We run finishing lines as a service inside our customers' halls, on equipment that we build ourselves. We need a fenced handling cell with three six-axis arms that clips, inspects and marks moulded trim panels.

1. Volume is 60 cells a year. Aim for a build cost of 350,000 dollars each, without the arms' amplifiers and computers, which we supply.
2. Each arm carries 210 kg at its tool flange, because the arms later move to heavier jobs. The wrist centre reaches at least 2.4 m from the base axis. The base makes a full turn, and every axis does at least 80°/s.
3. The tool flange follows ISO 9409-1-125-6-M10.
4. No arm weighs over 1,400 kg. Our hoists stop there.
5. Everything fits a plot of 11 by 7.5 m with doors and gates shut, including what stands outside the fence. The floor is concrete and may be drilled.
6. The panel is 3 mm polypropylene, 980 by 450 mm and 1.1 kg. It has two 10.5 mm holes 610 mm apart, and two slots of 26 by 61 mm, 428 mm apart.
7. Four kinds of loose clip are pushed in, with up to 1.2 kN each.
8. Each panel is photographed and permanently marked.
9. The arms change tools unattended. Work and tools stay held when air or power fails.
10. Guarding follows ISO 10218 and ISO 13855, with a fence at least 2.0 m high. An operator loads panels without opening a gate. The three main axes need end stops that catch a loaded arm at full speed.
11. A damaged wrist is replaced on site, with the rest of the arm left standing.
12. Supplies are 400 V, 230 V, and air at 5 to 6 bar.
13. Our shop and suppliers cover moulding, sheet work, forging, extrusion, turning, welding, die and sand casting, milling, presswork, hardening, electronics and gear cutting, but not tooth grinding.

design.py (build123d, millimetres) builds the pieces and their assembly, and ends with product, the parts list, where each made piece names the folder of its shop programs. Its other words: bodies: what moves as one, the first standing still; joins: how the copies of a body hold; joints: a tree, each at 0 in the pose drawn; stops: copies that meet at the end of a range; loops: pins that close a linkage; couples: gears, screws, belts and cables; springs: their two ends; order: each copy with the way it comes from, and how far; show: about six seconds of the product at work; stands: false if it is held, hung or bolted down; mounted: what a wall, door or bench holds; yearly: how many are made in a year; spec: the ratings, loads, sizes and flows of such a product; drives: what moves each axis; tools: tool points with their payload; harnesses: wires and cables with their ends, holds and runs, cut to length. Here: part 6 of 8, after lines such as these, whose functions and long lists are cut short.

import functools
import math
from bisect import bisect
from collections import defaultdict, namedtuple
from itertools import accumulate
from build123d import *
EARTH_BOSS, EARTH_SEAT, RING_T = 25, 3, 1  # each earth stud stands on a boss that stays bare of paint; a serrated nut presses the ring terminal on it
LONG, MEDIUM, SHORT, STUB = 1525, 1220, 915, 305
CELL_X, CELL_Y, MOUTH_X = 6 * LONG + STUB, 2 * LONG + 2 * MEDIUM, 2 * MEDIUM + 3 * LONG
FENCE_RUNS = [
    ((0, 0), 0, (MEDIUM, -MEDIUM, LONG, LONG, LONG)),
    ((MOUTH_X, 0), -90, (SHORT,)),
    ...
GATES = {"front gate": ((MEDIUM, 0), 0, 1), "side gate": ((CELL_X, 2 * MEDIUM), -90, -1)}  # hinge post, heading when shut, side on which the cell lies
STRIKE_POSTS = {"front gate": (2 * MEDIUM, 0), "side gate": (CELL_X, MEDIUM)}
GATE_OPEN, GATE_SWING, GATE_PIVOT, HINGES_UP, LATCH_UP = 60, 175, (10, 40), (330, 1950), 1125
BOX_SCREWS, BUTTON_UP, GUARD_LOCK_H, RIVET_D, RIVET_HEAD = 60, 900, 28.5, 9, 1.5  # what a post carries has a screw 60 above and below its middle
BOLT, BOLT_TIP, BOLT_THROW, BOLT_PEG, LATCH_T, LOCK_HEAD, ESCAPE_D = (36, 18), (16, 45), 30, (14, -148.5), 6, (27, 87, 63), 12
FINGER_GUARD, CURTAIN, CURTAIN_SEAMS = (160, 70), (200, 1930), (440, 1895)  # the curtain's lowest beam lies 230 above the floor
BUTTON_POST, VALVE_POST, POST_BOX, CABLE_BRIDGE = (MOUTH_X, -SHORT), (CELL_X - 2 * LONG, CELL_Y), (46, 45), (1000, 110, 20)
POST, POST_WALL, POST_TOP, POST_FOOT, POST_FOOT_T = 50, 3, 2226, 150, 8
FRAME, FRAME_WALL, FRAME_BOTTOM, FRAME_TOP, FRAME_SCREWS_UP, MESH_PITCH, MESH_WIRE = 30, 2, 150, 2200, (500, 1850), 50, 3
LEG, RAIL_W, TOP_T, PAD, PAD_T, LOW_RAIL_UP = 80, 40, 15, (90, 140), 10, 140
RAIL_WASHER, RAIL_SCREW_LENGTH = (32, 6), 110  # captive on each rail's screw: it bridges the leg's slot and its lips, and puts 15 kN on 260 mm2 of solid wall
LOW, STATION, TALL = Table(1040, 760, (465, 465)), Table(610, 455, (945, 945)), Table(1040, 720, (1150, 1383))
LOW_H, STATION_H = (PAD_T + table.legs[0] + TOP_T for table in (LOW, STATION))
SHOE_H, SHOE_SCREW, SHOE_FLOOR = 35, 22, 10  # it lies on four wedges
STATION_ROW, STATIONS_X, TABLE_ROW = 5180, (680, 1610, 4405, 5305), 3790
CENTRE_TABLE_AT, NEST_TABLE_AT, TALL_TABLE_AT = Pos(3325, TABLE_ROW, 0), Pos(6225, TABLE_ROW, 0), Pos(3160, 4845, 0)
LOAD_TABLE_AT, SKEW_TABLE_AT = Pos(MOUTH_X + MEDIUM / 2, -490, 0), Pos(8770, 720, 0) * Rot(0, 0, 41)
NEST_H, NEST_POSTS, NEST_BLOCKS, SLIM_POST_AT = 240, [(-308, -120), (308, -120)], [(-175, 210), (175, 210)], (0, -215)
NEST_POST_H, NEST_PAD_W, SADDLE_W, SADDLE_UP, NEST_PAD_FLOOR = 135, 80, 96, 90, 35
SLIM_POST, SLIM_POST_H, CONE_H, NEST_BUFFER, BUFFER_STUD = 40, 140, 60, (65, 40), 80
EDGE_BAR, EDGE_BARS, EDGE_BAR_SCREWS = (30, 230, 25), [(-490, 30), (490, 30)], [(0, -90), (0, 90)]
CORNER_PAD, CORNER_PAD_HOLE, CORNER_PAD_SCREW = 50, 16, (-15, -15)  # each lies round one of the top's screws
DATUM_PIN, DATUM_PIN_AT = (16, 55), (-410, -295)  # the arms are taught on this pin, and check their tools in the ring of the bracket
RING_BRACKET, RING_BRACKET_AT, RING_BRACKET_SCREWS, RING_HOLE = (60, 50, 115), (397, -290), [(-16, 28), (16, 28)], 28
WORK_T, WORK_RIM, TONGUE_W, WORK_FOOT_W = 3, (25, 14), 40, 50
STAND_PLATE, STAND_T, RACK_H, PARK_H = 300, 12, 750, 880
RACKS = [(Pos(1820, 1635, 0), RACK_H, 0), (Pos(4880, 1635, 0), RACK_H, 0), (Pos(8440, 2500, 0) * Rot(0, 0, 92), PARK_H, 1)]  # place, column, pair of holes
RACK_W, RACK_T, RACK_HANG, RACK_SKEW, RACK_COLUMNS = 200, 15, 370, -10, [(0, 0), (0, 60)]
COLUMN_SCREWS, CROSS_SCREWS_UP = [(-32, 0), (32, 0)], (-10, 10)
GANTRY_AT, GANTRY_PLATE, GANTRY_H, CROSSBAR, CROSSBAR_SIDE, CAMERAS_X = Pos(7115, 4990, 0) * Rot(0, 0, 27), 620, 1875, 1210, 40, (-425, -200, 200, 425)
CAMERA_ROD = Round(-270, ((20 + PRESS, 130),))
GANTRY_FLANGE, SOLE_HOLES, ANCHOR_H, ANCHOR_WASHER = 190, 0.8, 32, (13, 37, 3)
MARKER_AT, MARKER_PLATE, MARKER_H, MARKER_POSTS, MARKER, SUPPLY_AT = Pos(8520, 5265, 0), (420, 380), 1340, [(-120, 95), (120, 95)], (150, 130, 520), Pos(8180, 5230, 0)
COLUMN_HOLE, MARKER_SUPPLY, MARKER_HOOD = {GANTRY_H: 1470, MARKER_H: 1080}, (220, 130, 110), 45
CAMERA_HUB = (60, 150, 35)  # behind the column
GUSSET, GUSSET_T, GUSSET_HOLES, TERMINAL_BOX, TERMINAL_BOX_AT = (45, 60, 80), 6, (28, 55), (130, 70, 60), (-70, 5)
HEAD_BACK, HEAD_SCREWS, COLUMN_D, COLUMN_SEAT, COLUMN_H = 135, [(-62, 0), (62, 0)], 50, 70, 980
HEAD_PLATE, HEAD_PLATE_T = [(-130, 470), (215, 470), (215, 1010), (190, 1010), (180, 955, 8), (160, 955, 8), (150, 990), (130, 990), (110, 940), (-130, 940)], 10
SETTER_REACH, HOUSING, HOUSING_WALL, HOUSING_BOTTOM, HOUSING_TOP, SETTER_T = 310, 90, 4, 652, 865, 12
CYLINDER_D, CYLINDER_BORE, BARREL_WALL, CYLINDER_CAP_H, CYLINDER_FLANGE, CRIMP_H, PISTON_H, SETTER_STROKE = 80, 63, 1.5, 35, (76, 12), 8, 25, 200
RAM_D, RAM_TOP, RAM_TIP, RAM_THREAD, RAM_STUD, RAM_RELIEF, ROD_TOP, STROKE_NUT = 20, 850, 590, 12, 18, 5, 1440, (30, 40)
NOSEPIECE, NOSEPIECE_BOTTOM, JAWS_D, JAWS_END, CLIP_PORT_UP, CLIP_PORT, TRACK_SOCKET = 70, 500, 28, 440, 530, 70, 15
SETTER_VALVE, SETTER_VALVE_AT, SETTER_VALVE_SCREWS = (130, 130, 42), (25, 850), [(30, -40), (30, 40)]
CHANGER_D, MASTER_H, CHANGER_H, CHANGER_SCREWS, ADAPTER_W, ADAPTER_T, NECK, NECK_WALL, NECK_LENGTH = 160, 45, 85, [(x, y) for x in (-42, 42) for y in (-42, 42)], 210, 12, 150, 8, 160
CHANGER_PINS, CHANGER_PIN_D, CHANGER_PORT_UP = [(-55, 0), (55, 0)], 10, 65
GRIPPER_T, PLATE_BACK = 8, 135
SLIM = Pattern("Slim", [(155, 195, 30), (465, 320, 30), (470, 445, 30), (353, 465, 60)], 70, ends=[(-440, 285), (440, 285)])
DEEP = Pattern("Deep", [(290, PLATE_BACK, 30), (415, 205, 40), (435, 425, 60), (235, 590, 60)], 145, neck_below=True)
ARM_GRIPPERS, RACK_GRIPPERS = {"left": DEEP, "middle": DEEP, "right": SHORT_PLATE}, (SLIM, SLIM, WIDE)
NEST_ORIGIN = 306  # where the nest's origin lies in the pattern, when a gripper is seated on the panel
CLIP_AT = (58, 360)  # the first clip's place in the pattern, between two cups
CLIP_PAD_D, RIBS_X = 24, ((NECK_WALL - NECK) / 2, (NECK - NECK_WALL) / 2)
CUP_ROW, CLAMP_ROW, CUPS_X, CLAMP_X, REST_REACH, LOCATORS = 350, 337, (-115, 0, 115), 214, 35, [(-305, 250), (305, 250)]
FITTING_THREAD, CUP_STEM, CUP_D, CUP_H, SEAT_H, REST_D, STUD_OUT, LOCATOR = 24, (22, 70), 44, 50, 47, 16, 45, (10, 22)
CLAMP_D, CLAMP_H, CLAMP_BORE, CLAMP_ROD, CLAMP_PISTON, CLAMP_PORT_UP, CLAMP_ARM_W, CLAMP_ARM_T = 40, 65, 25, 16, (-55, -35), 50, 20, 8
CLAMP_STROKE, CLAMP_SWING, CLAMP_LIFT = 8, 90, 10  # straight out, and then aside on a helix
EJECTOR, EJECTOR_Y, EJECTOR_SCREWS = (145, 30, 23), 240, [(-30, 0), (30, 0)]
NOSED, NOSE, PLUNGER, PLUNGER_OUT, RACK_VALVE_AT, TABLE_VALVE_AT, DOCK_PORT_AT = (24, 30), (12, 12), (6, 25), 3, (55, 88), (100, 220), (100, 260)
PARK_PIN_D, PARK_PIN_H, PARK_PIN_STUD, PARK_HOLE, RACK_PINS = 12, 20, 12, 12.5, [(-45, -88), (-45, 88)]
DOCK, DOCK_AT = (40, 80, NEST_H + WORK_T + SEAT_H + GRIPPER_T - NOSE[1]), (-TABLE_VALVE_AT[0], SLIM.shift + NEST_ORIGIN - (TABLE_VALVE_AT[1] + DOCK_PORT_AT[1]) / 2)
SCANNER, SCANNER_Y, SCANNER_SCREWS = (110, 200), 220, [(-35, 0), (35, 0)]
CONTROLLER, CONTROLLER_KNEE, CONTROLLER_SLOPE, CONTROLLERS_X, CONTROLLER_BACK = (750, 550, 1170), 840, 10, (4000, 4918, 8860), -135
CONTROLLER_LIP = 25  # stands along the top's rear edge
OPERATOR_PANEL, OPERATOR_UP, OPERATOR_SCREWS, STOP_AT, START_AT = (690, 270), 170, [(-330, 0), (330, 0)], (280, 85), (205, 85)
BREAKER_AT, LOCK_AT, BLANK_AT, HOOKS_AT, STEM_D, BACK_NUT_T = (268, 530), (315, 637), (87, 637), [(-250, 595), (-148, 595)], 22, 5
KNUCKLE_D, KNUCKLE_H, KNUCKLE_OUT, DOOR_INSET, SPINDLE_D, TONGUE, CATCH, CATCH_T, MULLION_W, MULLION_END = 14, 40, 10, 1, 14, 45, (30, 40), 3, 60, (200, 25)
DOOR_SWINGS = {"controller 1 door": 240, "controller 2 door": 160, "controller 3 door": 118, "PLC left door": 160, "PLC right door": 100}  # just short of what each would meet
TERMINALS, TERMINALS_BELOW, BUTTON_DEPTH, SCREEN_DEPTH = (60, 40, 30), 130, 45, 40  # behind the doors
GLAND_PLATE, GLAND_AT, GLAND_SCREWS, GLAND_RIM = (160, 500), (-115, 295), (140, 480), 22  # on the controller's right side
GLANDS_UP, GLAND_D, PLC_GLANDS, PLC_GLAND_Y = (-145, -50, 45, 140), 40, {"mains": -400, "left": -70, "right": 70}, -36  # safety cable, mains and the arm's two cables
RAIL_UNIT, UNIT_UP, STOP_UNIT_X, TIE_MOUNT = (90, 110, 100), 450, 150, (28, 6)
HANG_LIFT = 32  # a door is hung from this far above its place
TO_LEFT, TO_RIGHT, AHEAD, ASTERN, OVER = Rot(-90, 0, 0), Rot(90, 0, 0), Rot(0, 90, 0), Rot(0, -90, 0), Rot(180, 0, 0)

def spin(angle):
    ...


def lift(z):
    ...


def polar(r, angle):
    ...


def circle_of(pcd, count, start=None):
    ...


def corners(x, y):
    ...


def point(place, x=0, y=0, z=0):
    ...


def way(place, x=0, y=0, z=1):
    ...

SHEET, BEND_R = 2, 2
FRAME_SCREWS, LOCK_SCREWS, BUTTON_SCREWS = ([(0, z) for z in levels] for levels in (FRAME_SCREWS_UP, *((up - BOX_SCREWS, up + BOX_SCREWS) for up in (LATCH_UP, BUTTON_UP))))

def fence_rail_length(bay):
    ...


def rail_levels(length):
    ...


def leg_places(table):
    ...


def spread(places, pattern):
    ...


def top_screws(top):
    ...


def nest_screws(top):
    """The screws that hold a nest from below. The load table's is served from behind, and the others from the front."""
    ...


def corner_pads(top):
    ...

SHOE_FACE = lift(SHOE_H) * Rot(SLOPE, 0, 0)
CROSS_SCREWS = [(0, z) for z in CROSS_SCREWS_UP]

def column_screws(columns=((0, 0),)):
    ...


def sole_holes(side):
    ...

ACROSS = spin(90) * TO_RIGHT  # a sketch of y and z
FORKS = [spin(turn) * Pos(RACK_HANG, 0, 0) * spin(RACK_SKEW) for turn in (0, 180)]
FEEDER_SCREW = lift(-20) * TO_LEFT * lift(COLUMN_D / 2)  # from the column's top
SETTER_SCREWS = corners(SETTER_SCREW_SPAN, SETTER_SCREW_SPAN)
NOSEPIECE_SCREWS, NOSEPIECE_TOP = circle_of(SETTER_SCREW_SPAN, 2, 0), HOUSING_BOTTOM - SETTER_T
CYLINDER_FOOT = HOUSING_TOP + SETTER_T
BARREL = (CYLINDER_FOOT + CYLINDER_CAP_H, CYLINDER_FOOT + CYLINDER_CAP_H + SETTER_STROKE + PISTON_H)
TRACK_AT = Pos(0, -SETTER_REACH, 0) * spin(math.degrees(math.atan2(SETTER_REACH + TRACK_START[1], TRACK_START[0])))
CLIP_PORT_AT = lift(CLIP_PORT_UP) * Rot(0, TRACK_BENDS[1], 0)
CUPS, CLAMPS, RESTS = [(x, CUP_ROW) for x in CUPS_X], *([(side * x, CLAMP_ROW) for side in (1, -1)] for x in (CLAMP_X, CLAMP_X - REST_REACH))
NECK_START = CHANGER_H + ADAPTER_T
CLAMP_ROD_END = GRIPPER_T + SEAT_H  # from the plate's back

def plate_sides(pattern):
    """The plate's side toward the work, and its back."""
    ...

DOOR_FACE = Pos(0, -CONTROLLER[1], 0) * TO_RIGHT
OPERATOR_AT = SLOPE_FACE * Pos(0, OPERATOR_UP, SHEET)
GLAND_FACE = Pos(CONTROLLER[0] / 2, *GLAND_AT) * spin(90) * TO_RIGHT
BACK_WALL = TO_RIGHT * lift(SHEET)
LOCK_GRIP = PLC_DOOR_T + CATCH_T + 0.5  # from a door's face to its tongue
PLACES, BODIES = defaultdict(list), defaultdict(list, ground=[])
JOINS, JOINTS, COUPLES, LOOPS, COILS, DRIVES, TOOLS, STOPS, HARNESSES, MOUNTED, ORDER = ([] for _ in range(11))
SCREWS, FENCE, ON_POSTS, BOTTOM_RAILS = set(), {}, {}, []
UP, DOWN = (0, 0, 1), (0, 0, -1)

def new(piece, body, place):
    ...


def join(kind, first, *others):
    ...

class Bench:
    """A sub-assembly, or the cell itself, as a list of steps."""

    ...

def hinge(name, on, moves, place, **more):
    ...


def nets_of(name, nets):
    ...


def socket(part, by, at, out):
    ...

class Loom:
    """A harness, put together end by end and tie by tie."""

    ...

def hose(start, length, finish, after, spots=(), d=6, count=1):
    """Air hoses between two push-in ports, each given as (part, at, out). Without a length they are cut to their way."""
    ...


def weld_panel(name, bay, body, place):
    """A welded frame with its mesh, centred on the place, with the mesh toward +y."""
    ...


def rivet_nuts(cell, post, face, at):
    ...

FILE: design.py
def mount_box(cell, name, piece, post, turn, up, flip=0):
    """Screws a box to a post: to its -y face, turned about the post. Notes the post, that face and the height of the box's socket."""
    face = post.place * spin(turn) * TO_RIGHT * Pos(0, up, POST / 2)
    at = [(0, -BOX_SCREWS), (0, BOX_SCREWS)]
    rivet_nuts(cell, post, face, at)
    FENCE[name] = cell.fit(piece, "ground", face * lift(RIVET_HEAD) * spin(flip), travel=30)
    cell.screw(6, 20, "ground", face * lift(RIVET_HEAD + 6), at)
    ON_POSTS[name] = post, post.place * spin(turn) * Pos(0, -POST / 2 - RIVET_HEAD, 0), up - BOX_SCREWS + 12
    return FENCE[name]


def build_gate(cell, name, post, pins):
    (x, y), heading, inside = GATES[name]
    pivot = Pos(x, y, 0) * spin(heading) * Pos(GATE_PIVOT[0], -inside * GATE_PIVOT[1], 0) * spin(-inside * GATE_OPEN)
    width = fence_rail_length(MEDIUM) + 2 * FRAME
    bench, stiles, mesh = weld_panel(name, MEDIUM, name, pivot * Pos(20 + width / 2, 0, 0) * spin(90 - 90 * inside))
    near, far = stiles[::inside]
    eyes = [new("Hinge eye half", name, pivot * lift(z)) for z in HINGES_UP]
    halves = [new("Hinge pin half", "ground", pins * lift(z)) for z in HINGES_UP]
    for eye, half in zip(eyes, halves):
        bench.put(eye, half, side=way(pivot, -1, 0, 0), travel=30)
    edge = pivot * Pos(20 + width, -inside * FRAME / 2, LATCH_UP) * Rot(90 * inside, 0, 0)
    latch, bolt = new("Gate latch", name, edge), new("Gate bolt", f"{name} bolt", edge)
    bench.put(latch, bolt, side=way(edge), travel=FRAME + 80)
    join("weld", mesh, bench.fit("Finger guard", name, edge * Pos(-130, -inside * 65, -FRAME - 2 * MESH_WIRE) * OVER, travel=30))
    join("weld", near, *eyes)
    join("weld", far, latch)
    join("weld", post, *halves)
    cell.take(bench, way(pivot, 1, 0, 0), 100)  # the hinges are welded to post and gate before both are coated
    hinge(name, "ground", name, pivot * lift(HINGES_UP[0] + 75) * Rot(90 - 90 * inside, 0, 0), range=[GATE_OPEN - GATE_SWING, GATE_OPEN], holds_by="hand")
    hinge(bolt.body, name, bolt.body, edge * Pos(-120, 0, LATCH_T + BOLT[1] / 2) * AHEAD, type="slide", range=[0, BOLT_THROW], holds_by="hand")
    return latch


def lock_gate(cell, name, strike, latch):
    lock = mount_box(cell, name, "Guard lock", strike, 0, LATCH_UP, 90 - 90 * GATES[name][2])
    cell.fit("Escape release", "ground", lock.place * OVER, travel=POST + 30)
    mount_box(cell, f"{name} stop", "Stop station", strike, 180, BUTTON_UP)
    STOPS.append({"joint": name, "at": GATE_OPEN, "between": [latch.name, lock.name]})


def build_fence(cell):
    posts, panels, strikes = {}, [], {STRIKE_POSTS[name]: heading + 90 - 90 * inside for name, (_, heading, inside) in GATES.items()}
    carriers = {BUTTON_POST: -90, VALVE_POST: 0}

    def spot(place, x=0):
        return tuple(round(c) for c in point(place, x))[:2]

    for (x, y), heading, bays in FENCE_RUNS:
        run, marks = Pos(x, y, 0) * spin(heading), [0, *accumulate(map(abs, bays))]
        for mark in marks:
            at = spot(run, mark)
            if at not in posts:
                foot = cell.fit("Post foot", "ground", Pos(*at, 0), travel=30)
                posts[at] = cell.fit("Strike post" if at in strikes else "Button post" if at in carriers else "Fence post", "ground", Pos(*at, 0) * spin({**strikes, **carriers}.get(at, 0)), travel=30)
                join("weld", foot, posts[at])  # in the shop, before coating
                MOUNTED.append(foot)
        panels += [(bay, run * Pos(mark + bay / 2, 0, 0)) for mark, bay in zip(marks, bays) if bay > 0]
    latches = {}
    for name, (at, heading, inside) in GATES.items():
        latches[name] = build_gate(cell, name, posts[at], Pos(*at, 0) * spin(heading) * Pos(GATE_PIVOT[0], -inside * GATE_PIVOT[1], 0) * spin(90 * inside))
    for k, (bay, place) in enumerate(panels):
        faces = {side: place * Pos(side * (bay - POST) / 2, 0, 0) * spin(-90 * side) * TO_RIGHT for side in (1, -1)}
        for side, face in faces.items():
            rivet_nuts(cell, posts[spot(place, side * bay / 2)], face, FRAME_SCREWS)
        cell.take(weld_panel(f"fence panel {k + 1}", bay, "ground", place)[0], way(place, 0, -1, 0), 80)
        for face in faces.values():
            cell.screw(6, 16, "ground", face * lift(RIVET_HEAD + FRAME_WALL), FRAME_SCREWS, 50)
    caps = [new("Post cap", "ground", post.place * lift(POST_TOP)) for post in posts.values()]
    cell.put(*caps, side=UP, travel=700)
    for post, cap in zip(posts.values(), caps):
        join("press", post, cap)  # it grips by ribs that aren't drawn
    for name, latch in latches.items():
        lock_gate(cell, name, posts[STRIKE_POSTS[name]], latch)
    mount_box(cell, "load stop", "Stop station", posts[BUTTON_POST], 180, BUTTON_UP)
    mount_box(cell, "dump valve", "Dump valve", posts[VALVE_POST], 180, BUTTON_UP)
    MOUNTED.append(cell.fit("Cable bridge", "ground", Pos(CELL_X, 1.5 * MEDIUM, 0), travel=30))
    for name, x in (("sender", MOUTH_X), ("receiver", MOUTH_X + MEDIUM)):
        rivet_nuts(cell, posts[x, -SHORT], Pos(x, -SHORT - POST / 2, 0) * TO_RIGHT, FRAME_SCREWS)
        bar = FENCE[name] = cell.fit("Light curtain", "ground", Pos(x, -SHORT - POST / 2 - RIVET_HEAD, 0), (0, -1, 0), 30)
        cell.screw(6, 45, "ground", bar.place * TO_RIGHT * lift(32), FRAME_SCREWS)
        ON_POSTS[name] = posts[x, -SHORT], bar.place, CURTAIN[0]


def sunk_screws(bench, place, at=((0, 0),)):
    bench.put(*[new("Countersunk screw", "ground", place * Pos(x, y, 0) * OVER) for x, y in at], side=way(place, z=-1), travel=40)


def fit_nest(bench, name, top):
    """Puts a nest on a table top, and screws it on from below. Gives the dock, if it has one."""
    nest, dock = top * spin(180 * (name != "Load top")), [new("Dock", "ground", top * Pos(*DOCK_AT, 0))] if name == "Load top" else []
    posts, blocks, (slim,) = ([new(piece, "ground", nest * Pos(x, y, 0)) for x, y in at] for piece, at in ((f"Column {NEST_POST_H}", NEST_POSTS), ("Nest block", NEST_BLOCKS), ("Slim post", [SLIM_POST_AT])))
    bench.put(*posts, *blocks, slim, *dock, *[new("Edge bar", "ground", top * Pos(x, y, 0)) for x, y in EDGE_BARS], side=way(top), travel=30)
    sunk_screws(bench, top * lift(-TOP_T), nest_screws(name))
    bench.put(*[new("Nest pad", "ground", post.place * lift(NEST_POST_H)) for post in posts], side=way(top), travel=30)
    bench.screw(8, 55, "ground", nest * lift(NEST_POST_H + NEST_PAD_FLOOR), spread(NEST_POSTS, COLUMN_SCREWS), SADDLE_UP + 30)
    cone = bench.fit("Nest cone", "ground", slim.place * lift(SLIM_POST_H), travel=30)
    bench.fit("Nest buffer", "ground", cone.place * lift(CONE_H), travel=BUFFER_STUD + 5)
    bench.fit("Datum pin", "ground", top * Pos(*DATUM_PIN_AT, 0), travel=20)
    if not dock:
        bracket = bench.fit("Ring bracket", "ground", top * Pos(*RING_BRACKET_AT, 0), travel=20)
        bench.screw(6, 12, "ground", bracket.place * lift(SHEET), RING_BRACKET_SCREWS)
    return dock


def build_table(cell, table, place, name):
    """The frame, and then the top that is named, with its nest. Gives the two rear rails, the top and the dock."""
    bench, feet_at = Bench(f"table {len(PLACES['Leg foot']) // 4 + 1}"), leg_places(table)
    legs = [new(f"Leg {table.legs[y > 0]}", "ground", place * Pos(x, y, PAD_T) * spin(180 + 90 * k)) for k, (x, y) in enumerate(feet_at)]
    bench.put(*legs)
    spans, levels = [table.length - 2 * LEG, table.depth - 2 * LEG] * 2, rail_levels(table.legs[0])
    rails = [new(f"Rail {span}", "ground", leg.place * Pos(-LEG / 2, 20, z) * spin(-90) * TO_RIGHT) for leg, span in zip(legs, spans) for z in levels]
    bench.put(*rails, side=DOWN, travel=table.legs[0] + 10)
    for leg in legs:
        for turn, offset in ((90, 20), (180, -20)):
            bench.screw(8, RAIL_SCREW_LENGTH, "ground", leg.place * spin(turn) * TO_RIGHT * lift(LEG / 2), [(offset, z + offset) for z in levels], piece="Rail screw")
    feet = [new("Leg foot", "ground", place * Pos(x, y, 0) * spin(90 * (table is STATION))) for x, y in feet_at]
    bench.put(*feet, side=DOWN, travel=30)
    sunk_screws(bench, place, feet_at)
    under_top = place * lift(PAD_T + sum(table.legs) / 2)
    if table is TALL:
        under_top *= SHOE_FACE
        for x, y in feet_at:
            shoe = bench.fit("Slope shoe", "ground", place * Pos(x, y, PAD_T + table.legs[y > 0]), travel=30)
            bench.screw(8, 30, "ground", shoe.place * lift(SHOE_FLOOR), travel=SHOE_H + 30)
    top, dock, bare = new(name, "ground", under_top), [], name in ("Table top", "Station top")
    if bare:
        bench.put(top, side=UP, travel=30)
    else:
        fixture = Bench(name.lower())
        fixture.put(top)
        dock = fit_nest(fixture, name, under_top * lift(TOP_T))
        bench.take(fixture, way(under_top), 40)
    bench.screw(8, 30, "ground", under_top * lift(TOP_T), top_screws(name))
    for corner in () if bare else corner_pads(name):
        block = bench.fit("Corner pad", "ground", under_top * corner, travel=30)
        bench.screw(6, 25, "ground", block.place * lift(TOP_T), [CORNER_PAD_SCREW])
    MOUNTED.extend(feet)
    cell.take(bench, UP, 50)
    return rails[4:6], top, dock


def build_setter(bench, place, name):
    """The ram with its cylinder and nosepiece, in the welded frame. Gives the cylinder's two ends."""
    axis, body = place * Pos(0, -SETTER_REACH, 0), f"{name} ram"
    foot, barrel, cap = (new(f"Cylinder {part}", "ground", axis * lift(z)) for part, z in (("foot", 0), ("barrel", BARREL[0] - CRIMP_H), ("cap", 0)))
    rod = new("Cylinder rod", body, axis)
    bench.put(foot, barrel, cap, rod, side=UP, travel=40)
    join("crimp", barrel, foot, cap)
    bench.screw_round(8, 20, "ground", axis * lift(CYLINDER_FOOT + CYLINDER_FLANGE[1]), SETTER_SCREWS, rise=70)
    bench.fit("Setter ram", body, axis, -1, RAM_TOP - NOSEPIECE_TOP + RAM_STUD + 5)
    bench.fit("Nosepiece", "ground", axis, -1, NOSEPIECE_TOP - RAM_TIP + 5)
    bench.screw(8, 30, "ground", axis * lift(NOSEPIECE_TOP - 18) * OVER, NOSEPIECE_SCREWS, NOSEPIECE_TOP - NOSEPIECE_BOTTOM + 20)
    hinge(body, "ground", body, axis * lift(BARREL[1] - PISTON_H / 2) * OVER, type="slide", range=[0, SETTER_STROKE])
    DRIVES.append({"joint": body, "by": [barrel.name, rod.name], "rated": 1400, "peak": 1680, "speed": 400})  # 5 and 6 bar on 2800 mm2
    return foot, cap


def build_station(cell, x, loom):
    rear, _, _ = build_table(cell, STATION, Pos(x, STATION_ROW, 0), "Station top")
    name = f"station {STATIONS_X.index(x) + 1}"
    place, bench = Pos(x, STATION_ROW + HEAD_BACK, STATION_H), Bench(f"{name} head")
    axis, plate_at = place * Pos(0, -SETTER_REACH, 0), place * TO_RIGHT * lift(COLUMN_D / 2)
    column = bench.fit("Head column", "ground", place)
    plate = bench.fit("Head plate", "ground", plate_at, travel=30)
    frame = bench.fit("Setter frame", "ground", place * ACROSS * lift(-HOUSING / 2 - SETTER_T), (0, -1, 0), 30)
    housing = bench.fit("Ram housing", "ground", axis, (1, 0, 0), 30)
    ends = bench.fit("Cylinder plate", "ground", axis * lift(HOUSING_TOP), travel=30), bench.fit("Nose plate", "ground", axis * lift(NOSEPIECE_TOP), -1, 30)
    join("weld", plate, column, frame)
    join("weld", housing, frame, *ends)
    join("press", column, bench.fit("Column foot", "ground", place, -1, 170))
    foot, cap = build_setter(bench, place, name)
    track = bench.fit("Clip track", "ground", place * TRACK_AT, way(place * TRACK_AT * CLIP_PORT_AT), TRACK_SOCKET + 3)
    bench.by_way_of(way(track.place * CLIP_PORT_AT, z=TRACK_SOCKET + 3), (120, 0, 0))
    feeder = bench.fit("Bowl feeder", "ground", place * lift(COLUMN_H), travel=60)
    bench.screw(8, 16, "ground", feeder.place * FEEDER_SCREW)
    valve = bench.fit("Setter valve", "ground", plate_at * Pos(*SETTER_VALVE_AT, HEAD_PLATE_T), (1, 0, 0), 200)
    bench.screw(6, 20, "ground", valve.place * lift(-HEAD_PLATE_T) * OVER, SETTER_VALVE_SCREWS)
    cell.take(bench, UP, 50)
    cell.screw(8, 35, "ground", place * lift(20), HEAD_SCREWS)
    # All the station's air comes from the dump valve; 24 V come up behind the table, from the site
    level, edge, depth = CYLINDER_FOOT + CYLINDER_CAP_H / 2, SETTER_VALVE[0] / 2, SETTER_VALVE[2]
    outlets = [(valve, (side - SETTER_VALVE_AT[0], level - SETTER_VALVE_AT[1], depth), UP) for side in (10, -15)]
    hose(outlets[0], 0, (foot, (10, CYLINDER_FLANGE[0] / 2, level), (0, 1, 0)), valve, d=8)
    hose(outlets[1], 0, (cap, (0, CYLINDER_D / 2, BARREL[1] + CYLINDER_CAP_H / 2), (0, 1, 0)), valve, [point(place, -15, -150, level + 25), point(place, -8, -190, 1030), point(place, 0, -212, BARREL[1] - 5)], 8)
    air, head, bowl, site = (f"{name} {end}" for end in ("air", "setter", "feeder", "site"))
    loom.ends.update({air: socket(valve, "fitting", (25, -45, depth), UP), head: socket(valve, "M12 4", (edge, 0, depth / 2), (1, 0, 0)), bowl: socket(feeder, "lead", (0, 60, 0), DOWN),
                      site: {"by": "open", "at": point(place, 0, 105, 15 - STATION_H), "out": UP}})
    lower = loom.tie(column, point(place, 0, COLUMN_D / 2 + 7, 290), DOWN)
    back = Pos(x, STATION_ROW + STATION.depth / 2, 0) * TO_LEFT
    mounts = [wall_tie(cell, loom, rail, back, 0, -point(rail.place).Z, (0, 1), 14) for rail in rear[::-1]]
    loom.run(bowl, point(place, 0, 45, 800), point(place, 0, 33, 500), lower, *via(place, (0, 95, 130), (0, 114, 20)), *mounts, site)
    loom.run(air, *via(place, (52, -125, 770), (50, -100, 640), (45, -62, 510), (42, -56, 440), (42, 0, 375)), lower)
    loom.run(head, *via(place, (170, -56, 810), (135, -52, 640), (65, -60, 500), (55, -56, 440), (50, 0, 375)), lower)
    loom.cables.append({"kind": "PU hose 8x6", "d": 8, "from": "outlets", "to": air})
    loom.cable(site, head, 0.34, 5.2, nets_of(name, ("SUPPLY", "SET", "RETURN", "DONE")), 0.5)
    loom.cable(site, bowl, 0.75, 5.6, nets_of(name, ("FEED", "FEED_RETURN")), 1.5, first=5)
    return mounts[-1]


def start_stand(place, sole, height, columns=((0, 0),), anchored=True):
    bench = Bench(f"{sole.lower()} stand {len(PLACES[sole]) + 1}")
    plate = bench.fit(sole, "ground", place)
    if anchored:
        MOUNTED.append(plate)
    posts = [new(f"Column {height}", "ground", place * Pos(x, y, STAND_T)) for x, y in columns]
    bench.put(*posts, side=UP, travel=30)
    sunk_screws(bench, place, column_screws(columns))
    return bench, posts


def port(part, frame, at, out):
    """A hose's end on a part, measured in another frame."""
    return part._replace(place=frame), at, out


def via(frame, *spots):
    return [point(frame, *spot) for spot in spots]

def fit_tooling(bench, pattern, front, body, tag, docked):
    """Cups, rests and locators go in from the work's side, and the clamps from the back. Gives the cups and the clamps."""
    field = front * Pos(0, pattern.shift, 0)
    cups, rests, locators = ([new(piece, body, field * Pos(x, y, 0)) for x, y in at] for piece, at in (("Seated cup" if docked else "Suction cup", CUPS), ("Work rest", [*RESTS, *pattern.ends]), ("Work locator", LOCATORS)))
    bench.put(*cups, *rests, *locators, side=way(front), travel=GRIPPER_T + CUP_STEM[1] + 5)
    if pattern is DEEP:
        bench.fit("Clip pad", body, field * Pos(*CLIP_AT, 0), travel=20)
    clamps = []
    for k, (x, y) in enumerate(CLAMPS, 1):
        shut = field * Pos(x, y, -GRIPPER_T) * spin(180 * (x > 0))
        piston_at = shut * lift(CLAMP_STROKE * docked)
        rod_at = piston_at * lift(CLAMP_LIFT * docked) * spin(CLAMP_SWING * docked)
        clamps.append(new("Red swing clamp" if docked else "Swing clamp", body, shut))
        piston, rod = (new(f"Swing clamp {part}", f"{tag} clamp {k} {link}" if tag else body, at) for part, link, at in (("piston", "piston", piston_at), ("rod", "arm", rod_at)))
        bench.put(clamps[-1], piston, rod, side=way(front, z=-1), travel=CLAMP_ROD_END + 25)
        arm = bench.fit("Clamp arm", rod.body, rod_at * lift(CLAMP_ROD_END), travel=20)
        bench.screw(6, 20, rod.body, arm.place * lift(CLAMP_ARM_T))
        if tag:
            hinge(piston.body, body, piston.body, shut * lift(sum(CLAMP_PISTON) / 2), type="slide", range=[0, CLAMP_STROKE])
            hinge(rod.body, piston.body, rod.body, shut * lift(CLAMP_PISTON[1] - 3), type="screw", pitch=CLAMP_LIFT * 360 / CLAMP_SWING, range=[0, CLAMP_SWING], after={piston.body: CLAMP_STROKE})
            DRIVES.append({"joint": piston.body, "by": [clamps[-1].name, piston.name], "rated": 110, "peak": 180, "speed": 60})  # the spring's 110 N, and 6 bar less the spring
            DRIVES.append({"joint": rod.body, "by": [piston.name, rod.name], "rated": 0.7, "peak": 1.1, "speed": 360})  # the same, on the cam
    return cups[::-1], clamps


def pipe_gripper(pattern, back, changer, ejector, cups, clamps):
    """One line of the changer blows the ejector, which empties the cups, and gives them a puff when it is shut off. The other line opens the clamps, and nothing else.
    Springs shut them, so the work stays held when air or power fails. All hoses lie on the plate's back"""
    below, cup_y, clamp_y, stem, r = pattern.neck_below, CUP_ROW + pattern.shift, CLAMP_ROW + pattern.shift, CUP_STEM[0] / 2, CLAMP_D / 2
    axis, level, up = (-GRIPPER_T - NECK / 2 if below else NECK / 2), NECK * (not below) + EJECTOR[2] / 2, CLAMP_PORT_UP
    supply, opening = (port(changer, back, (side * CHANGER_D / 2, CHANGER_PORT_UP, axis), (side, 0, 0)) for side in (1, -1))
    outward = [(130, 66, -78), (160, 80, -20), (158, 120, 22)] if below else [(135, 72, 80), (148, 140, 120)]
    hose(supply, 0, port(ejector, back, (EJECTOR[0] / 2, EJECTOR_Y, level), (1, 0, 0)), ejector, via(back, *outward, (130, EJECTOR_Y - 15, level + 2)))
    outward = [(-150, 64, -80), (-200, 78, -20), (-CLAMP_X, 130, 35)] if below else [(-150, 70, 72), (-200, 140, 60)]
    hose(opening, 0, port(clamps[0], back, (-CLAMP_X, clamp_y - r, up), (0, -1, 0)), ejector, via(back, *outward))
    first, second = (port(clamp, back, (side * (CLAMP_X - 0.8 * r), clamp_y - 0.6 * r, up), (-0.8 * side, -0.6, 0)) for clamp, side in zip(clamps, (-1, 1)))
    hose(first, 0, second, ejector, via(back, (-125, clamp_y - 48, up), (125, clamp_y - 48, up)))
    inlet, bend = (((0, cup_y - stem, level), (0, -1, 0)), []) if below else (((0, cup_y, CUP_STEM[1]), UP), via(back, (0, cup_y - 22, level - 18)))
    hose(port(ejector, back, (0, EJECTOR_Y + EJECTOR[1] / 2, level), (0, 1, 0)), 0, port(cups[1], back, *inlet), ejector, bend)
    for cup, side in zip(cups[::2], (-1, 1)):
        hose(port(cups[1], back, (side * stem, cup_y, 30), (side, 0, 0)), 0, port(cup, back, (side * (CUPS_X[-1] - stem), cup_y, 30), (-side, 0, 0)), ejector)
    # the vacuum switch's lead
    loom, (x, z) = Loom(f"lead to {ejector.name}", after=ejector.name), polar(1, 160)
    loom.ends.update(changer=socket(changer._replace(place=back), "lead", (x * CHANGER_D / 2, CHANGER_PORT_UP, axis + z * CHANGER_D / 2), (x, 0, z)),
                     switch=socket(ejector._replace(place=back), "M8 3", (-EJECTOR[0] / 2, EJECTOR_Y, level), (-1, 0, 0)))
    inward = [(-155, 125, 20), (-150, 80, -10), (-125, 66, -38)] if below else [(-152, 140, 145), (-135, 72, 122)]
    loom.run("switch", *via(back, (-145, EJECTOR_Y - 20, level + 2), *inward), "changer")
    loom.cable("changer", "switch", 0.25, 4.3, ("VALVE24V", "GND", "IN2"), 0.05)


def fit_stand_valve(bench, changer, adapter, back, last_clamp, docked, parked):
    """Two hoses take the unlocking air from the changer to the valve and back. Where the gripper is parked, its stand has pressed the plunger in."""
    body, side = changer.body, NOSED[0] / 2
    place = back * Pos(*TABLE_VALVE_AT, 0) if docked else adapter.place * Pos(*RACK_VALVE_AT, 0) * OVER
    valve, plunger = new("Stand valve", body, place), new("Stand valve plunger", body, place * lift(-NOSE[1] - PLUNGER_OUT * (not parked)))
    bench.put(valve, plunger, side=way(place), travel=20)
    angle, spots = (-60, via(back, (158, 205, 18), (168, 105, 18), (125, 68, 14))) if docked else (15, via(changer.place, (118, 38, CHANGER_PORT_UP), (118, 75, CHANGER_PORT_UP)))
    hose((changer, (*polar(CHANGER_D / 2, angle), CHANGER_PORT_UP), (*polar(1, angle), 0)), 0, (valve, (side, 0, 18), (1, 0, 0)), valve, spots[:: -1 if docked else 1], 4, 2)
    if docked:
        inlet = bench.fit("Dock port", body, back * Pos(*DOCK_PORT_AT, 0), travel=20)
        hose((inlet, (side, 0, 18), (1, 0, 0)), 0, port(last_clamp, back, (CLAMP_X, SLIM.shift + CLAMP_ROW - CLAMP_D / 2, CLAMP_PORT_UP), (0, -1, 0)), inlet, via(back, (185, 275, 28), (CLAMP_X - 2, 325, 45)))


def build_gripper(body, place, pattern, tag=None, docked=False):
    """The gripper on its half of the tool changer. Gives the sub-assembly, that half and the adapter."""
    bench, face = Bench(f"gripper {len(PLACES['Gripper neck']) + 1}"), place * Pos(NECK / 2, 0, 0) * ACROSS
    neck = bench.fit("Gripper neck", body, place * lift(NECK_START))
    adapter, plate = bench.fit("Gripper adapter", body, place * lift(CHANGER_H), -1, 30), bench.fit(f"{pattern.name} gripper plate", body, face, travel=30)
    front, back = (face * side for side in plate_sides(pattern))
    ribs = [bench.fit("Gripper rib", body, front * Pos(x, NECK_START + NECK_LENGTH, 0), travel=30) for x in RIBS_X * (pattern is DEEP)]
    join("weld", neck, adapter, plate, *ribs)  # TIG
    join("weld", plate, *ribs)
    changer = bench.fit("Changer plate", body, place, -1, 30)
    bench.screw(10, 25, body, neck.place, CHANGER_SCREWS, NECK_LENGTH + 30)
    cups, clamps = fit_tooling(bench, pattern, front, body, tag, docked)
    ejector = bench.fit("Ejector", body, back * Pos(0, EJECTOR_Y, NECK * (not pattern.neck_below)), travel=30)
    bench.screw(4, 30, body, ejector.place * lift(EJECTOR[2]), EJECTOR_SCREWS)
    pipe_gripper(pattern, back, changer, ejector, cups, clamps)
    fit_stand_valve(bench, changer, adapter, back, clamps[1], docked, parked=not tag)
    return bench, changer, adapter


def wire_cameras(side, inner, outer, bar, hub):
    """Two cameras' leads, with power over Ethernet. The cables between stands, arms and cabinets belong to the site"""
    ends, runs, cables = {}, [], []
    for name, camera, z, up, down in (("inner", inner, 100, 225, 225), ("outer", outer, 145, 400, 255)):
        ends[name] = {**socket(camera, "M12 8", (-side * 28, 22, 20), UP), "keyed": "by length and label"}
        ends[f"{name} port"] = {**socket(hub, "M12 8", (side * CAMERA_HUB[0] / 2, z, 20), (side, 0, 0)), "keyed": "by label"}
        runs.append([name, up, "bar", down, f"{name} port"])
        cables.append({"kind": "Cat6", "d": 6, "from": name, "to": f"{name} port", "amps": 0.3})
    tie = {"tie": bar.name, "at": point(bar.place, side * 130, 0, -CROSSBAR_SIDE / 2 - 6), "along": way(bar.place, -side, 0, 0)}
    HARNESSES.append({"name": f"{'right' if side > 0 else 'left'} camera leads", "ends": ends, "holds": {"bar": tie}, "runs": runs, "cables": cables, "after": f"Camera-{len(CAMERAS_X)}"})


def wire_marker(control, head, box, supply):
    def below(part, y):
        return {**socket(part, "M12 8", (MARKER[0] / 2, y, -MARKER[2] / 2), DOWN), "keyed": "by label"}

    def on_box(x):
        return {**socket(box, "M12 8", (x, 0, TERMINAL_BOX[2]), UP), "keyed": "by label"}

    leads = (("control", below(control, 30), below(head, 30), 380), ("supply", socket(supply, "M12 8", (70, 0, MARKER_SUPPLY[2]), UP), on_box(-40), 290), ("head", on_box(40), below(head, -30), 690))
    for name, start, finish, length in leads:
        cores = [[net, pin, pin, colour, 1.5] for net, pin, colour in (("+24V", "2", "brown"), ("0V", "7", "blue"), ("ENABLE", "1", "white"), ("READY", "3", "green"))]
        HARNESSES.append({"name": f"marker {name} lead", "after": supply.name, "ends": {"in": start, "out": finish}, "runs": [["in", length, "out"]],
                          "cables": [{"kind": "4x0.5 cable", "d": 5.7, "from": "in", "to": "out", "cores": cores}]})


def build_stands(cell):
    for (place, height, pair), pattern in zip(RACKS, RACK_GRIPPERS):
        bench, _ = start_stand(place, "Stand plate", height)
        x, y = RACK_COLUMNS[pair]
        beam = bench.fit("Rack beam", "ground", place * Pos(-x, -y, STAND_T + height), travel=30)
        top = beam.place * lift(RACK_T)
        sunk_screws(bench, top * Rot(0, 180, 0), column_screws([(x, y)]))
        for fork in FORKS:
            bench.screw(8, PARK_PIN_STUD, "ground", top * fork, RACK_PINS, piece="Locating pin")
        cell.take(bench, UP, 50)
        gripper, _, adapter = build_gripper("ground", top * FORKS[0] * lift(NECK_START) * OVER, pattern)
        cell.take(gripper, UP, 0)
        cell.by_way_of((0, 0, PARK_PIN_H + 1), way(top * FORKS[0], 220, 0, 0))
        join("rests", adapter, beam)

    sole = cell.fit("Gantry plate", "ground", GANTRY_AT, travel=30)
    bench, (post,) = start_stand(GANTRY_AT * lift(STAND_T) * spin(90), "Gantry flange", GANTRY_H, anchored=False)
    level = GANTRY_AT * lift(2 * STAND_T + COLUMN_HOLE[GANTRY_H])
    bar = bench.fit("Crossbar", "ground", level * Pos(0, -(LEG + CROSSBAR_SIDE) / 2, 0), way(GANTRY_AT, 0, -1, 0), 30)
    hub = bench.fit("Camera hub", "ground", level * Pos(0, LEG / 2, 0) * TO_LEFT, travel=30)
    bench.screw(8, 100, "ground", hub.place * lift(3), CROSS_SCREWS)
    cameras = []
    for x in CAMERAS_X:
        rod = bench.fit("Camera rod", "ground", bar.place * Pos(x, 0, 0), -1, 170)
        cameras.append(bench.fit("Camera", "ground", rod.place * lift(CAMERA_ROD.start), -1, 30))
        join("press", rod, bar)
        join("clamp", cameras[-1], rod)
    for side in (1, -1):
        wire_cameras(side, *cameras[::side][2:], bar, hub)
    cell.take(bench, UP, 50)
    cell.screw_round(8, 20, "ground", post.place, sole_holes(GANTRY_FLANGE))
    anchors, *fittings = ([new(piece, "ground", GANTRY_AT * Pos(x, y, z)) for x, y in sole_holes(GANTRY_PLATE)]
                          for piece, z in (("Floor anchor", 0), ("Anchor washer", STAND_T), ("Nut M12", STAND_T + ANCHOR_WASHER[2])))
    for parts in (anchors, *fittings):
        cell.put(*parts, side=UP, travel=ANCHOR_H)
    join("glue", sole, *anchors)  # set through the plate, so that their resin fills its holes too
    MOUNTED.append(sole)

    bench, posts = start_stand(MARKER_AT, "Marker plate", MARKER_H, MARKER_POSTS)
    for post, turn in zip(posts, (0, 180)):
        inner, outer = (bench.fit("Gusset", "ground", post.place * spin(turn + k) * Pos(LEG / 2, 0, 0), (0, -1, 0)) for k in (0, 180))
        for gusset in (inner, outer):
            bench.screw(8, 16, "ground", gusset.place * Pos(GUSSET_HOLES[0], 0, GUSSET_T))
        bench.screw(8, 100, "ground", outer.place * Pos(GUSSET_T, 0, GUSSET_HOLES[1]) * AHEAD)
        bench.fit("Nut M8", "ground", inner.place * Pos(GUSSET_T, 0, GUSSET_HOLES[1]) * AHEAD)
        bench.by_way_of(way(inner.place, 25, 0, 0), (0, -150, 0))
    units = []
    for piece, post in zip(("Marker control", "Marking unit"), posts[::-1]):
        level = post.place * lift(COLUMN_HOLE[MARKER_H])
        units.append(bench.fit(piece, "ground", level * Pos(LEG / 2, 0, 0), (0, -1, 0)))
        bench.screw(8, 100, "ground", level * Pos(-LEG / 2, 0, 0) * spin(-90) * TO_RIGHT, CROSS_SCREWS)
    box = bench.fit("Marker terminal box", "ground", MARKER_AT * Pos(*TERMINAL_BOX_AT, STAND_T), (0, -1, 0), 30)
    bench.screw(6, 12, "ground", box.place * lift(3), circle_of(TERMINAL_BOX[0] + 20, 2, 0))
    cell.take(bench, UP, 50)
    MOUNTED.append(cell.fit("Marker supply", "ground", SUPPLY_AT, travel=30))
    FENCE["marker"] = MOUNTED[-1]
    wire_marker(*units, box, MOUNTED[-1])


def seated(nest, pattern, above=0):
    """The tool flange's place, with a gripper on the panel in a nest."""
    axis = -NECK / 2 if pattern.neck_below else GRIPPER_T + NECK / 2
    return nest * Pos(0, pattern.shift + NEST_ORIGIN, NEST_H + WORK_T + SEAT_H + axis + above) * spin(-90) * AHEAD * spin(180 * pattern.neck_below)


def presented(station, short=0):
    """The same, with a deep gripper turned over, and the panel at the end of a setter's stroke."""
    level = STATION_H + RAM_TIP - SETTER_STROKE - WORK_T - SEAT_H + NECK / 2
    return Pos(STATIONS_X[station - 1] - CLIP_AT[0], STATION_ROW + HEAD_BACK - SETTER_REACH - DEEP.shift - CLIP_AT[1] - short, level) * spin(90) * AHEAD


def build_tables(cell, loom):
    for table, place, top in ((LOW, CENTRE_TABLE_AT, "Table top"), (TALL, TALL_TABLE_AT, "Sloped top"), (LOW, SKEW_TABLE_AT, "Table top"), (LOW, NEST_TABLE_AT, "Nest top")):
        build_table(cell, table, place, top)
    (FENCE["load rail"], _), FENCE["load top"], (FENCE["dock"],) = build_table(cell, LOW, LOAD_TABLE_AT, "Load top")
    for name, side in (("outer scanner", -1), ("inner scanner", 1)):
        scanner = FENCE[name] = cell.fit("Safety scanner", "ground", LOAD_TABLE_AT * Pos(0, side * SCANNER_Y, LOW_H - TOP_T))
        cell.by_way_of((0, 0, -LEG - 2), (0, side * 300, 0))
        cell.screw(8, 30, "ground", scanner.place * lift(TOP_T), SCANNER_SCREWS)
    # a panel lies in the load table's nest, and a gripper is parked on it and on the dock, with its clamps open; an arm lifts them off
    nest = LOAD_TABLE_AT * lift(LOW_H)
    panel = cell.fit("Work panel", "work", nest * lift(NEST_H))
    cell.take(build_gripper("docked gripper", seated(nest, SLIM), SLIM, docked=True)[0], UP, 100)
    hinge("docked gripper", "ground", "docked gripper", FENCE["dock"].place * lift(DOCK[2]), type="slide", range=[0, 100], loose=True)
    hinge(panel.body, "ground", panel.body, panel.place, type="slide", range=[0, 30], loose=True, after={"docked gripper": 100})
    FENCE["station ties"] = {x: build_station(cell, x, loom) for x in STATIONS_X}


def nutted(group, face, fittings, wall=SHEET):
    """Fittings, given as (piece, places), that go through a door and are each held by a nut from behind."""
    parts = [new(piece, group.name, face * Pos(x, y, 0)) for piece, at in fittings for x, y in at]
    group.put(*parts, side=way(face), travel=60)
    group.put(*[new("Back nut", group.name, part.place * lift(-wall) * OVER) for part in parts], side=way(face, z=-1), travel=50)
    return parts


def start_door(bench, name, piece, place, wall, pivots, hand="left"):
    """Welds the hinges' halves to the cabinet's wall and to a door, which is then dressed on a bench of its own."""
    group = Bench(name)
    door = group.fit(piece, name, place)
    for pivot in pivots:
        join("weld", bench.fit(f"Door hinge {hand} pin", "ground", pivot, (0, -1, 0), 30), wall)
        join("weld", group.fit(f"Door hinge {hand} cap", name, pivot, (0, -1, 0), 30), door)
    return group, door


def hang_door(bench, group, pivot, side, pieces, lock_at):
    """Fits the quarter-turn lock, and drops the door on to its pins; side is 1 for hinges on the right."""
    lock = f"{group.name} lock"
    body, spindle = new(pieces[0], group.name, lock_at), new(pieces[1], lock, lock_at)
    group.put(body, spindle, side=way(lock_at), travel=40)
    group.fit("Back nut", group.name, lock_at * lift(-SHEET) * OVER, travel=40)
    tongue = group.fit("Lock tongue", lock, lock_at * lift(-LOCK_GRIP) * spin(90 + 90 * side) * OVER, travel=20)
    group.screw(5, 8, lock, tongue.place * lift(CATCH_T))
    bench.take(group, UP, 0)
    bench.by_way_of((0, 0, HANG_LIFT), (0, -100, 0))
    hinge(lock, group.name, lock, lock_at, range=sorted((0, side * 90)), holds_by=[body.name, spindle.name])
    hinge(group.name, "ground", group.name, pivot * Rot(90 - 90 * side, 0, 0), range=[0, DOOR_SWINGS[group.name]], lifts_off=True, after={lock: side * 90}, holds_by="hand")


def rail_unit(bench, piece, wall, place):
    aside, out = way(place, -185 if piece == "Safety PLC" else -130, 0, 0), way(place, z=600)
    rail = bench.fit("Terminal rail", wall.body, place)
    bench.by_way_of(way(place, z=30), aside, out)
    unit = bench.fit(piece, wall.body, place)
    bench.by_way_of(aside, out)
    join("weld", wall, rail)  # spot-welded before the sheet is coated and dressed
    join("clamp", unit, rail)
    return unit


def unit_socket(unit, by, x, z, side):
    """On the top (1) or the underside (-1) of a unit on the back wall."""
    return {**socket(unit, by, (x, side * RAIL_UNIT[1] / 2, z), (0, side, 0)), "row": way(unit.place, 1, 0, 0), "keyed": "coding pins"}


def bundle_of(count):
    """How thick so many signal cables lie."""
    return 5.5 if count == 1 else 7 * math.sqrt(count)


def wall_tie(bench, loom, wall, face, x, y, along, bundle):
    mount = bench.fit("Tie mount", wall.body, face * Pos(x, y, 0), travel=45)
    join("glue", wall, mount)
    return loom.tie(mount, point(mount.place, z=TIE_MOUNT[1] + bundle / 2 + 0.5), way(face, *along, 0))


def wire_door(group, door, place, ends, length, cores):
    """Leads from what a door carries to a terminal strip on its inside. Cores are (net, end and pin, colour, amps). Gives the strip's other side."""
    strip = rail_unit(group, "Terminal strip", door, place * Pos(0, -TERMINALS_BELOW, -SHEET) * OVER)
    upper, lower = ({**socket(strip, "pluggable 5.08 6", (0, y, TERMINALS[2]), UP), "row": way(strip.place, 1, 0, 0), "keyed": "coding pins"} for y in (-10, 10))
    HARNESSES.append({
        "name": group.name, "after": strip.name,
        "ends": {"strip": upper, **ends},
        "runs": [["strip", length, end] for end in ends],
        "wires": [[net, f"strip.{k}", pin, f"0.75 mm2 {colour}", amps] for k, (net, pin, colour, amps) in enumerate(cores, 1)],
    })
    return lower


def earth_stud(bench, wall, place, out=(0, 1, 0)):
    """Gives the end for a ring terminal on it."""
    stud = bench.fit("Earth stud", wall.body, place, travel=60)
    join("weld", wall, stud)
    bench.fit("Earth nut", wall.body, place * lift(EARTH_SEAT + RING_T), travel=60)
    return {**socket(stud, "ring M6", (0, 0, EARTH_SEAT), out), "row": way(place)}


def earth_controller(bench, group, place, shell, plate, plate_stud, door, left_wall, inside):
    """The site's earth goes to a stud of its own on the shell; straps bond the gland plate and the door"""
    back, gland = place * BACK_WALL, plate.place * Pos(0, GLANDS_UP[1], 0)
    site = {"by": "open", "at": point(gland, -30, 15 - point(gland).Z, 75), "out": UP}
    for name, mm2, start, finish, spots, after in (
        ("earth", 10, site, earth_stud(bench, shell, back * Pos(280, 330, 0), (0, -1, 0)), [point(gland, -15, -60, 70), point(gland, z=25), point(gland, 10, 0, -55), point(back, 282, 262, 35)], None),
        ("gland plate strap", 4, plate_stud, earth_stud(bench, shell, back * Pos(320, 480, 0), (0, -1, 0)),
         [point(plate.place, -25, 70, -35), point(back, 325, 400, 45)], None),
        ("door strap", 4, earth_stud(bench, shell, left_wall * Pos(75 - CONTROLLER[1], 65, 0)), earth_stud(group, door, inside * Pos(CONTROLLER[0] / 2 - 75, 260, 0), (0, -1, 0)),
         [point(place, -335, -450, 135), point(place, -265, -440, 140), point(place, -270, -505, 170)], f"@{group.name}"),
    ):
        loom = Loom(f"{bench.name} {name}", after=after or finish["on"])
        loom.ends.update({"from": start, "to": finish})
        loom.run("from", *spots, "to")
        loom.wires.append(["PE", "from.1", "to.1", f"{mm2} mm2 green-yellow flex"])


def build_controller(cell, x):
    width, depth, height = CONTROLLER
    place, bench = Pos(x, CONTROLLER_BACK, SHEET), Bench(f"controller {CONTROLLERS_X.index(x) + 1}")
    face = place * DOOR_FACE * lift(SHEET)
    shell = bench.fit("Controller shell", "ground", place)
    floor = bench.fit("Controller floor", "ground", place * lift(-SHEET), -1, 30)
    catch = bench.fit("Door catch", "ground", place * Pos(width / 2 - SHEET - CATCH[0], SHEET - depth, LOCK_AT[1]), (0, -1, 0), 40)
    frame = bench.fit("Controller frame", "ground", place, (0, -1, 0), 80)
    roof = bench.fit("Controller top", "ground", place * lift(height), travel=30)
    join("weld", shell, floor, catch, roof)
    join("weld", frame, shell, floor, roof)
    join("weld", roof, bench.fit("Controller lip", "ground", roof.place * lift(SHEET + CONTROLLER_LIP / 2) * TO_RIGHT, UP, 30))
    plate = bench.fit("Gland plate", "ground", place * GLAND_FACE, travel=30)
    bench.screw(4, 10, "ground", plate.place * lift(SHEET), corners(*GLAND_SCREWS))
    bench.put(*[new("Nut M4", "ground", plate.place * Pos(u, v, -SHEET) * OVER) for u, v in corners(*GLAND_SCREWS)], side=(-1, 0, 0), travel=20)
    plate_stud = earth_stud(bench, plate, plate.place * Pos(-38, 0, 0) * OVER, (0, -1, 0))
    bench.put(*[new("Large grommet", "ground", plate.place * Pos(0, v, SHEET)) for v in GLANDS_UP], side=(1, 0, 0), travel=20)
    unit = rail_unit(bench, "Stop unit", shell, place * BACK_WALL * Pos(STOP_UNIT_X, UNIT_UP, 0))
    loom, left_wall = Loom(f"{bench.name} button lead", after=f"@{bench.name} door"), place * Pos(SHEET - width / 2, 0, 0) * spin(90) * TO_RIGHT
    fixed = wall_tie(bench, loom, shell, left_wall, 50 - depth, 330, (0, -1), 7), wall_tie(bench, loom, shell, place * BACK_WALL, -100, 600, (1, 0), 7)
    pivots = [place * Pos(-width / 2 - KNUCKLE_OUT, -depth, z) for z in (120, CONTROLLER_KNEE - 80)]
    group, door = start_door(bench, f"{bench.name} door", "Controller door", place, shell, pivots)
    nutted(group, face, (("Breaker handle", [BREAKER_AT]), ("Blanking plug", [BLANK_AT]), ("Cable hook", HOOKS_AT)))
    panel = group.fit("Operator panel", door.body, place * OPERATOR_AT, travel=30)
    group.screw(4, 16, door.body, panel.place * lift(8), OPERATOR_SCREWS)
    group.put(*[new("Nut M4", door.body, panel.place * Pos(x, y, -SHEET) * OVER) for x, y in OPERATOR_SCREWS], side=way(panel.place, z=-1), travel=20)
    buttons = dict(zip(("Stop", "Start"), nutted(group, panel.place * lift(8), (("Stop button", [STOP_AT]), ("Start button", [START_AT])), 8 + SHEET)))
    cores = [(f"{name.upper()}{pin}", f"{name}.{pin}", "blue", 0.1) for name, pins in (("Stop", "1234"), ("Start", "12")) for pin in pins]  # the stop has two channels
    strip = wire_door(group, door, panel.place * Pos((STOP_AT[0] + START_AT[0]) / 2, STOP_AT[1], 0), {name: socket(part, "lead", (0, 0, -BUTTON_DEPTH), DOWN) for name, part in buttons.items()}, 200, cores)
    inside = place * DOOR_FACE * Rot(0, 180, 0)
    carried = wall_tie(group, loom, door, inside, 0, 800, (1, 0), 7), wall_tie(group, loom, door, inside, width / 2 - 65, 720, (0, -1), 7)
    loom.ends.update(strip=strip, unit=unit_socket(unit, "pluggable 5.08 6", 0, 60, 1))
    loom.run("strip", point(place, 200, -450, 900), carried[0], point(place, -290, -538, 790), carried[1], point(place, -260, -440, 530), fixed[0],
             point(place, -350, -440, 260), point(place, -300, -80, 560), fixed[1], point(place, 120, -55, 590), "unit")
    loom.cable("strip", "unit", 0.5, 6.7, [net for net, *_ in cores], 0.1)
    earth_controller(bench, group, place, shell, plate, plate_stud, door, left_wall, inside)
    hang_door(bench, group, pivots[0], -1, ("Lock body", "Lock spindle"), face * Pos(*LOCK_AT, 0))
    MOUNTED.append(floor)
    cell.take(bench, (0, -1, 0), 100)
    return unit, plate
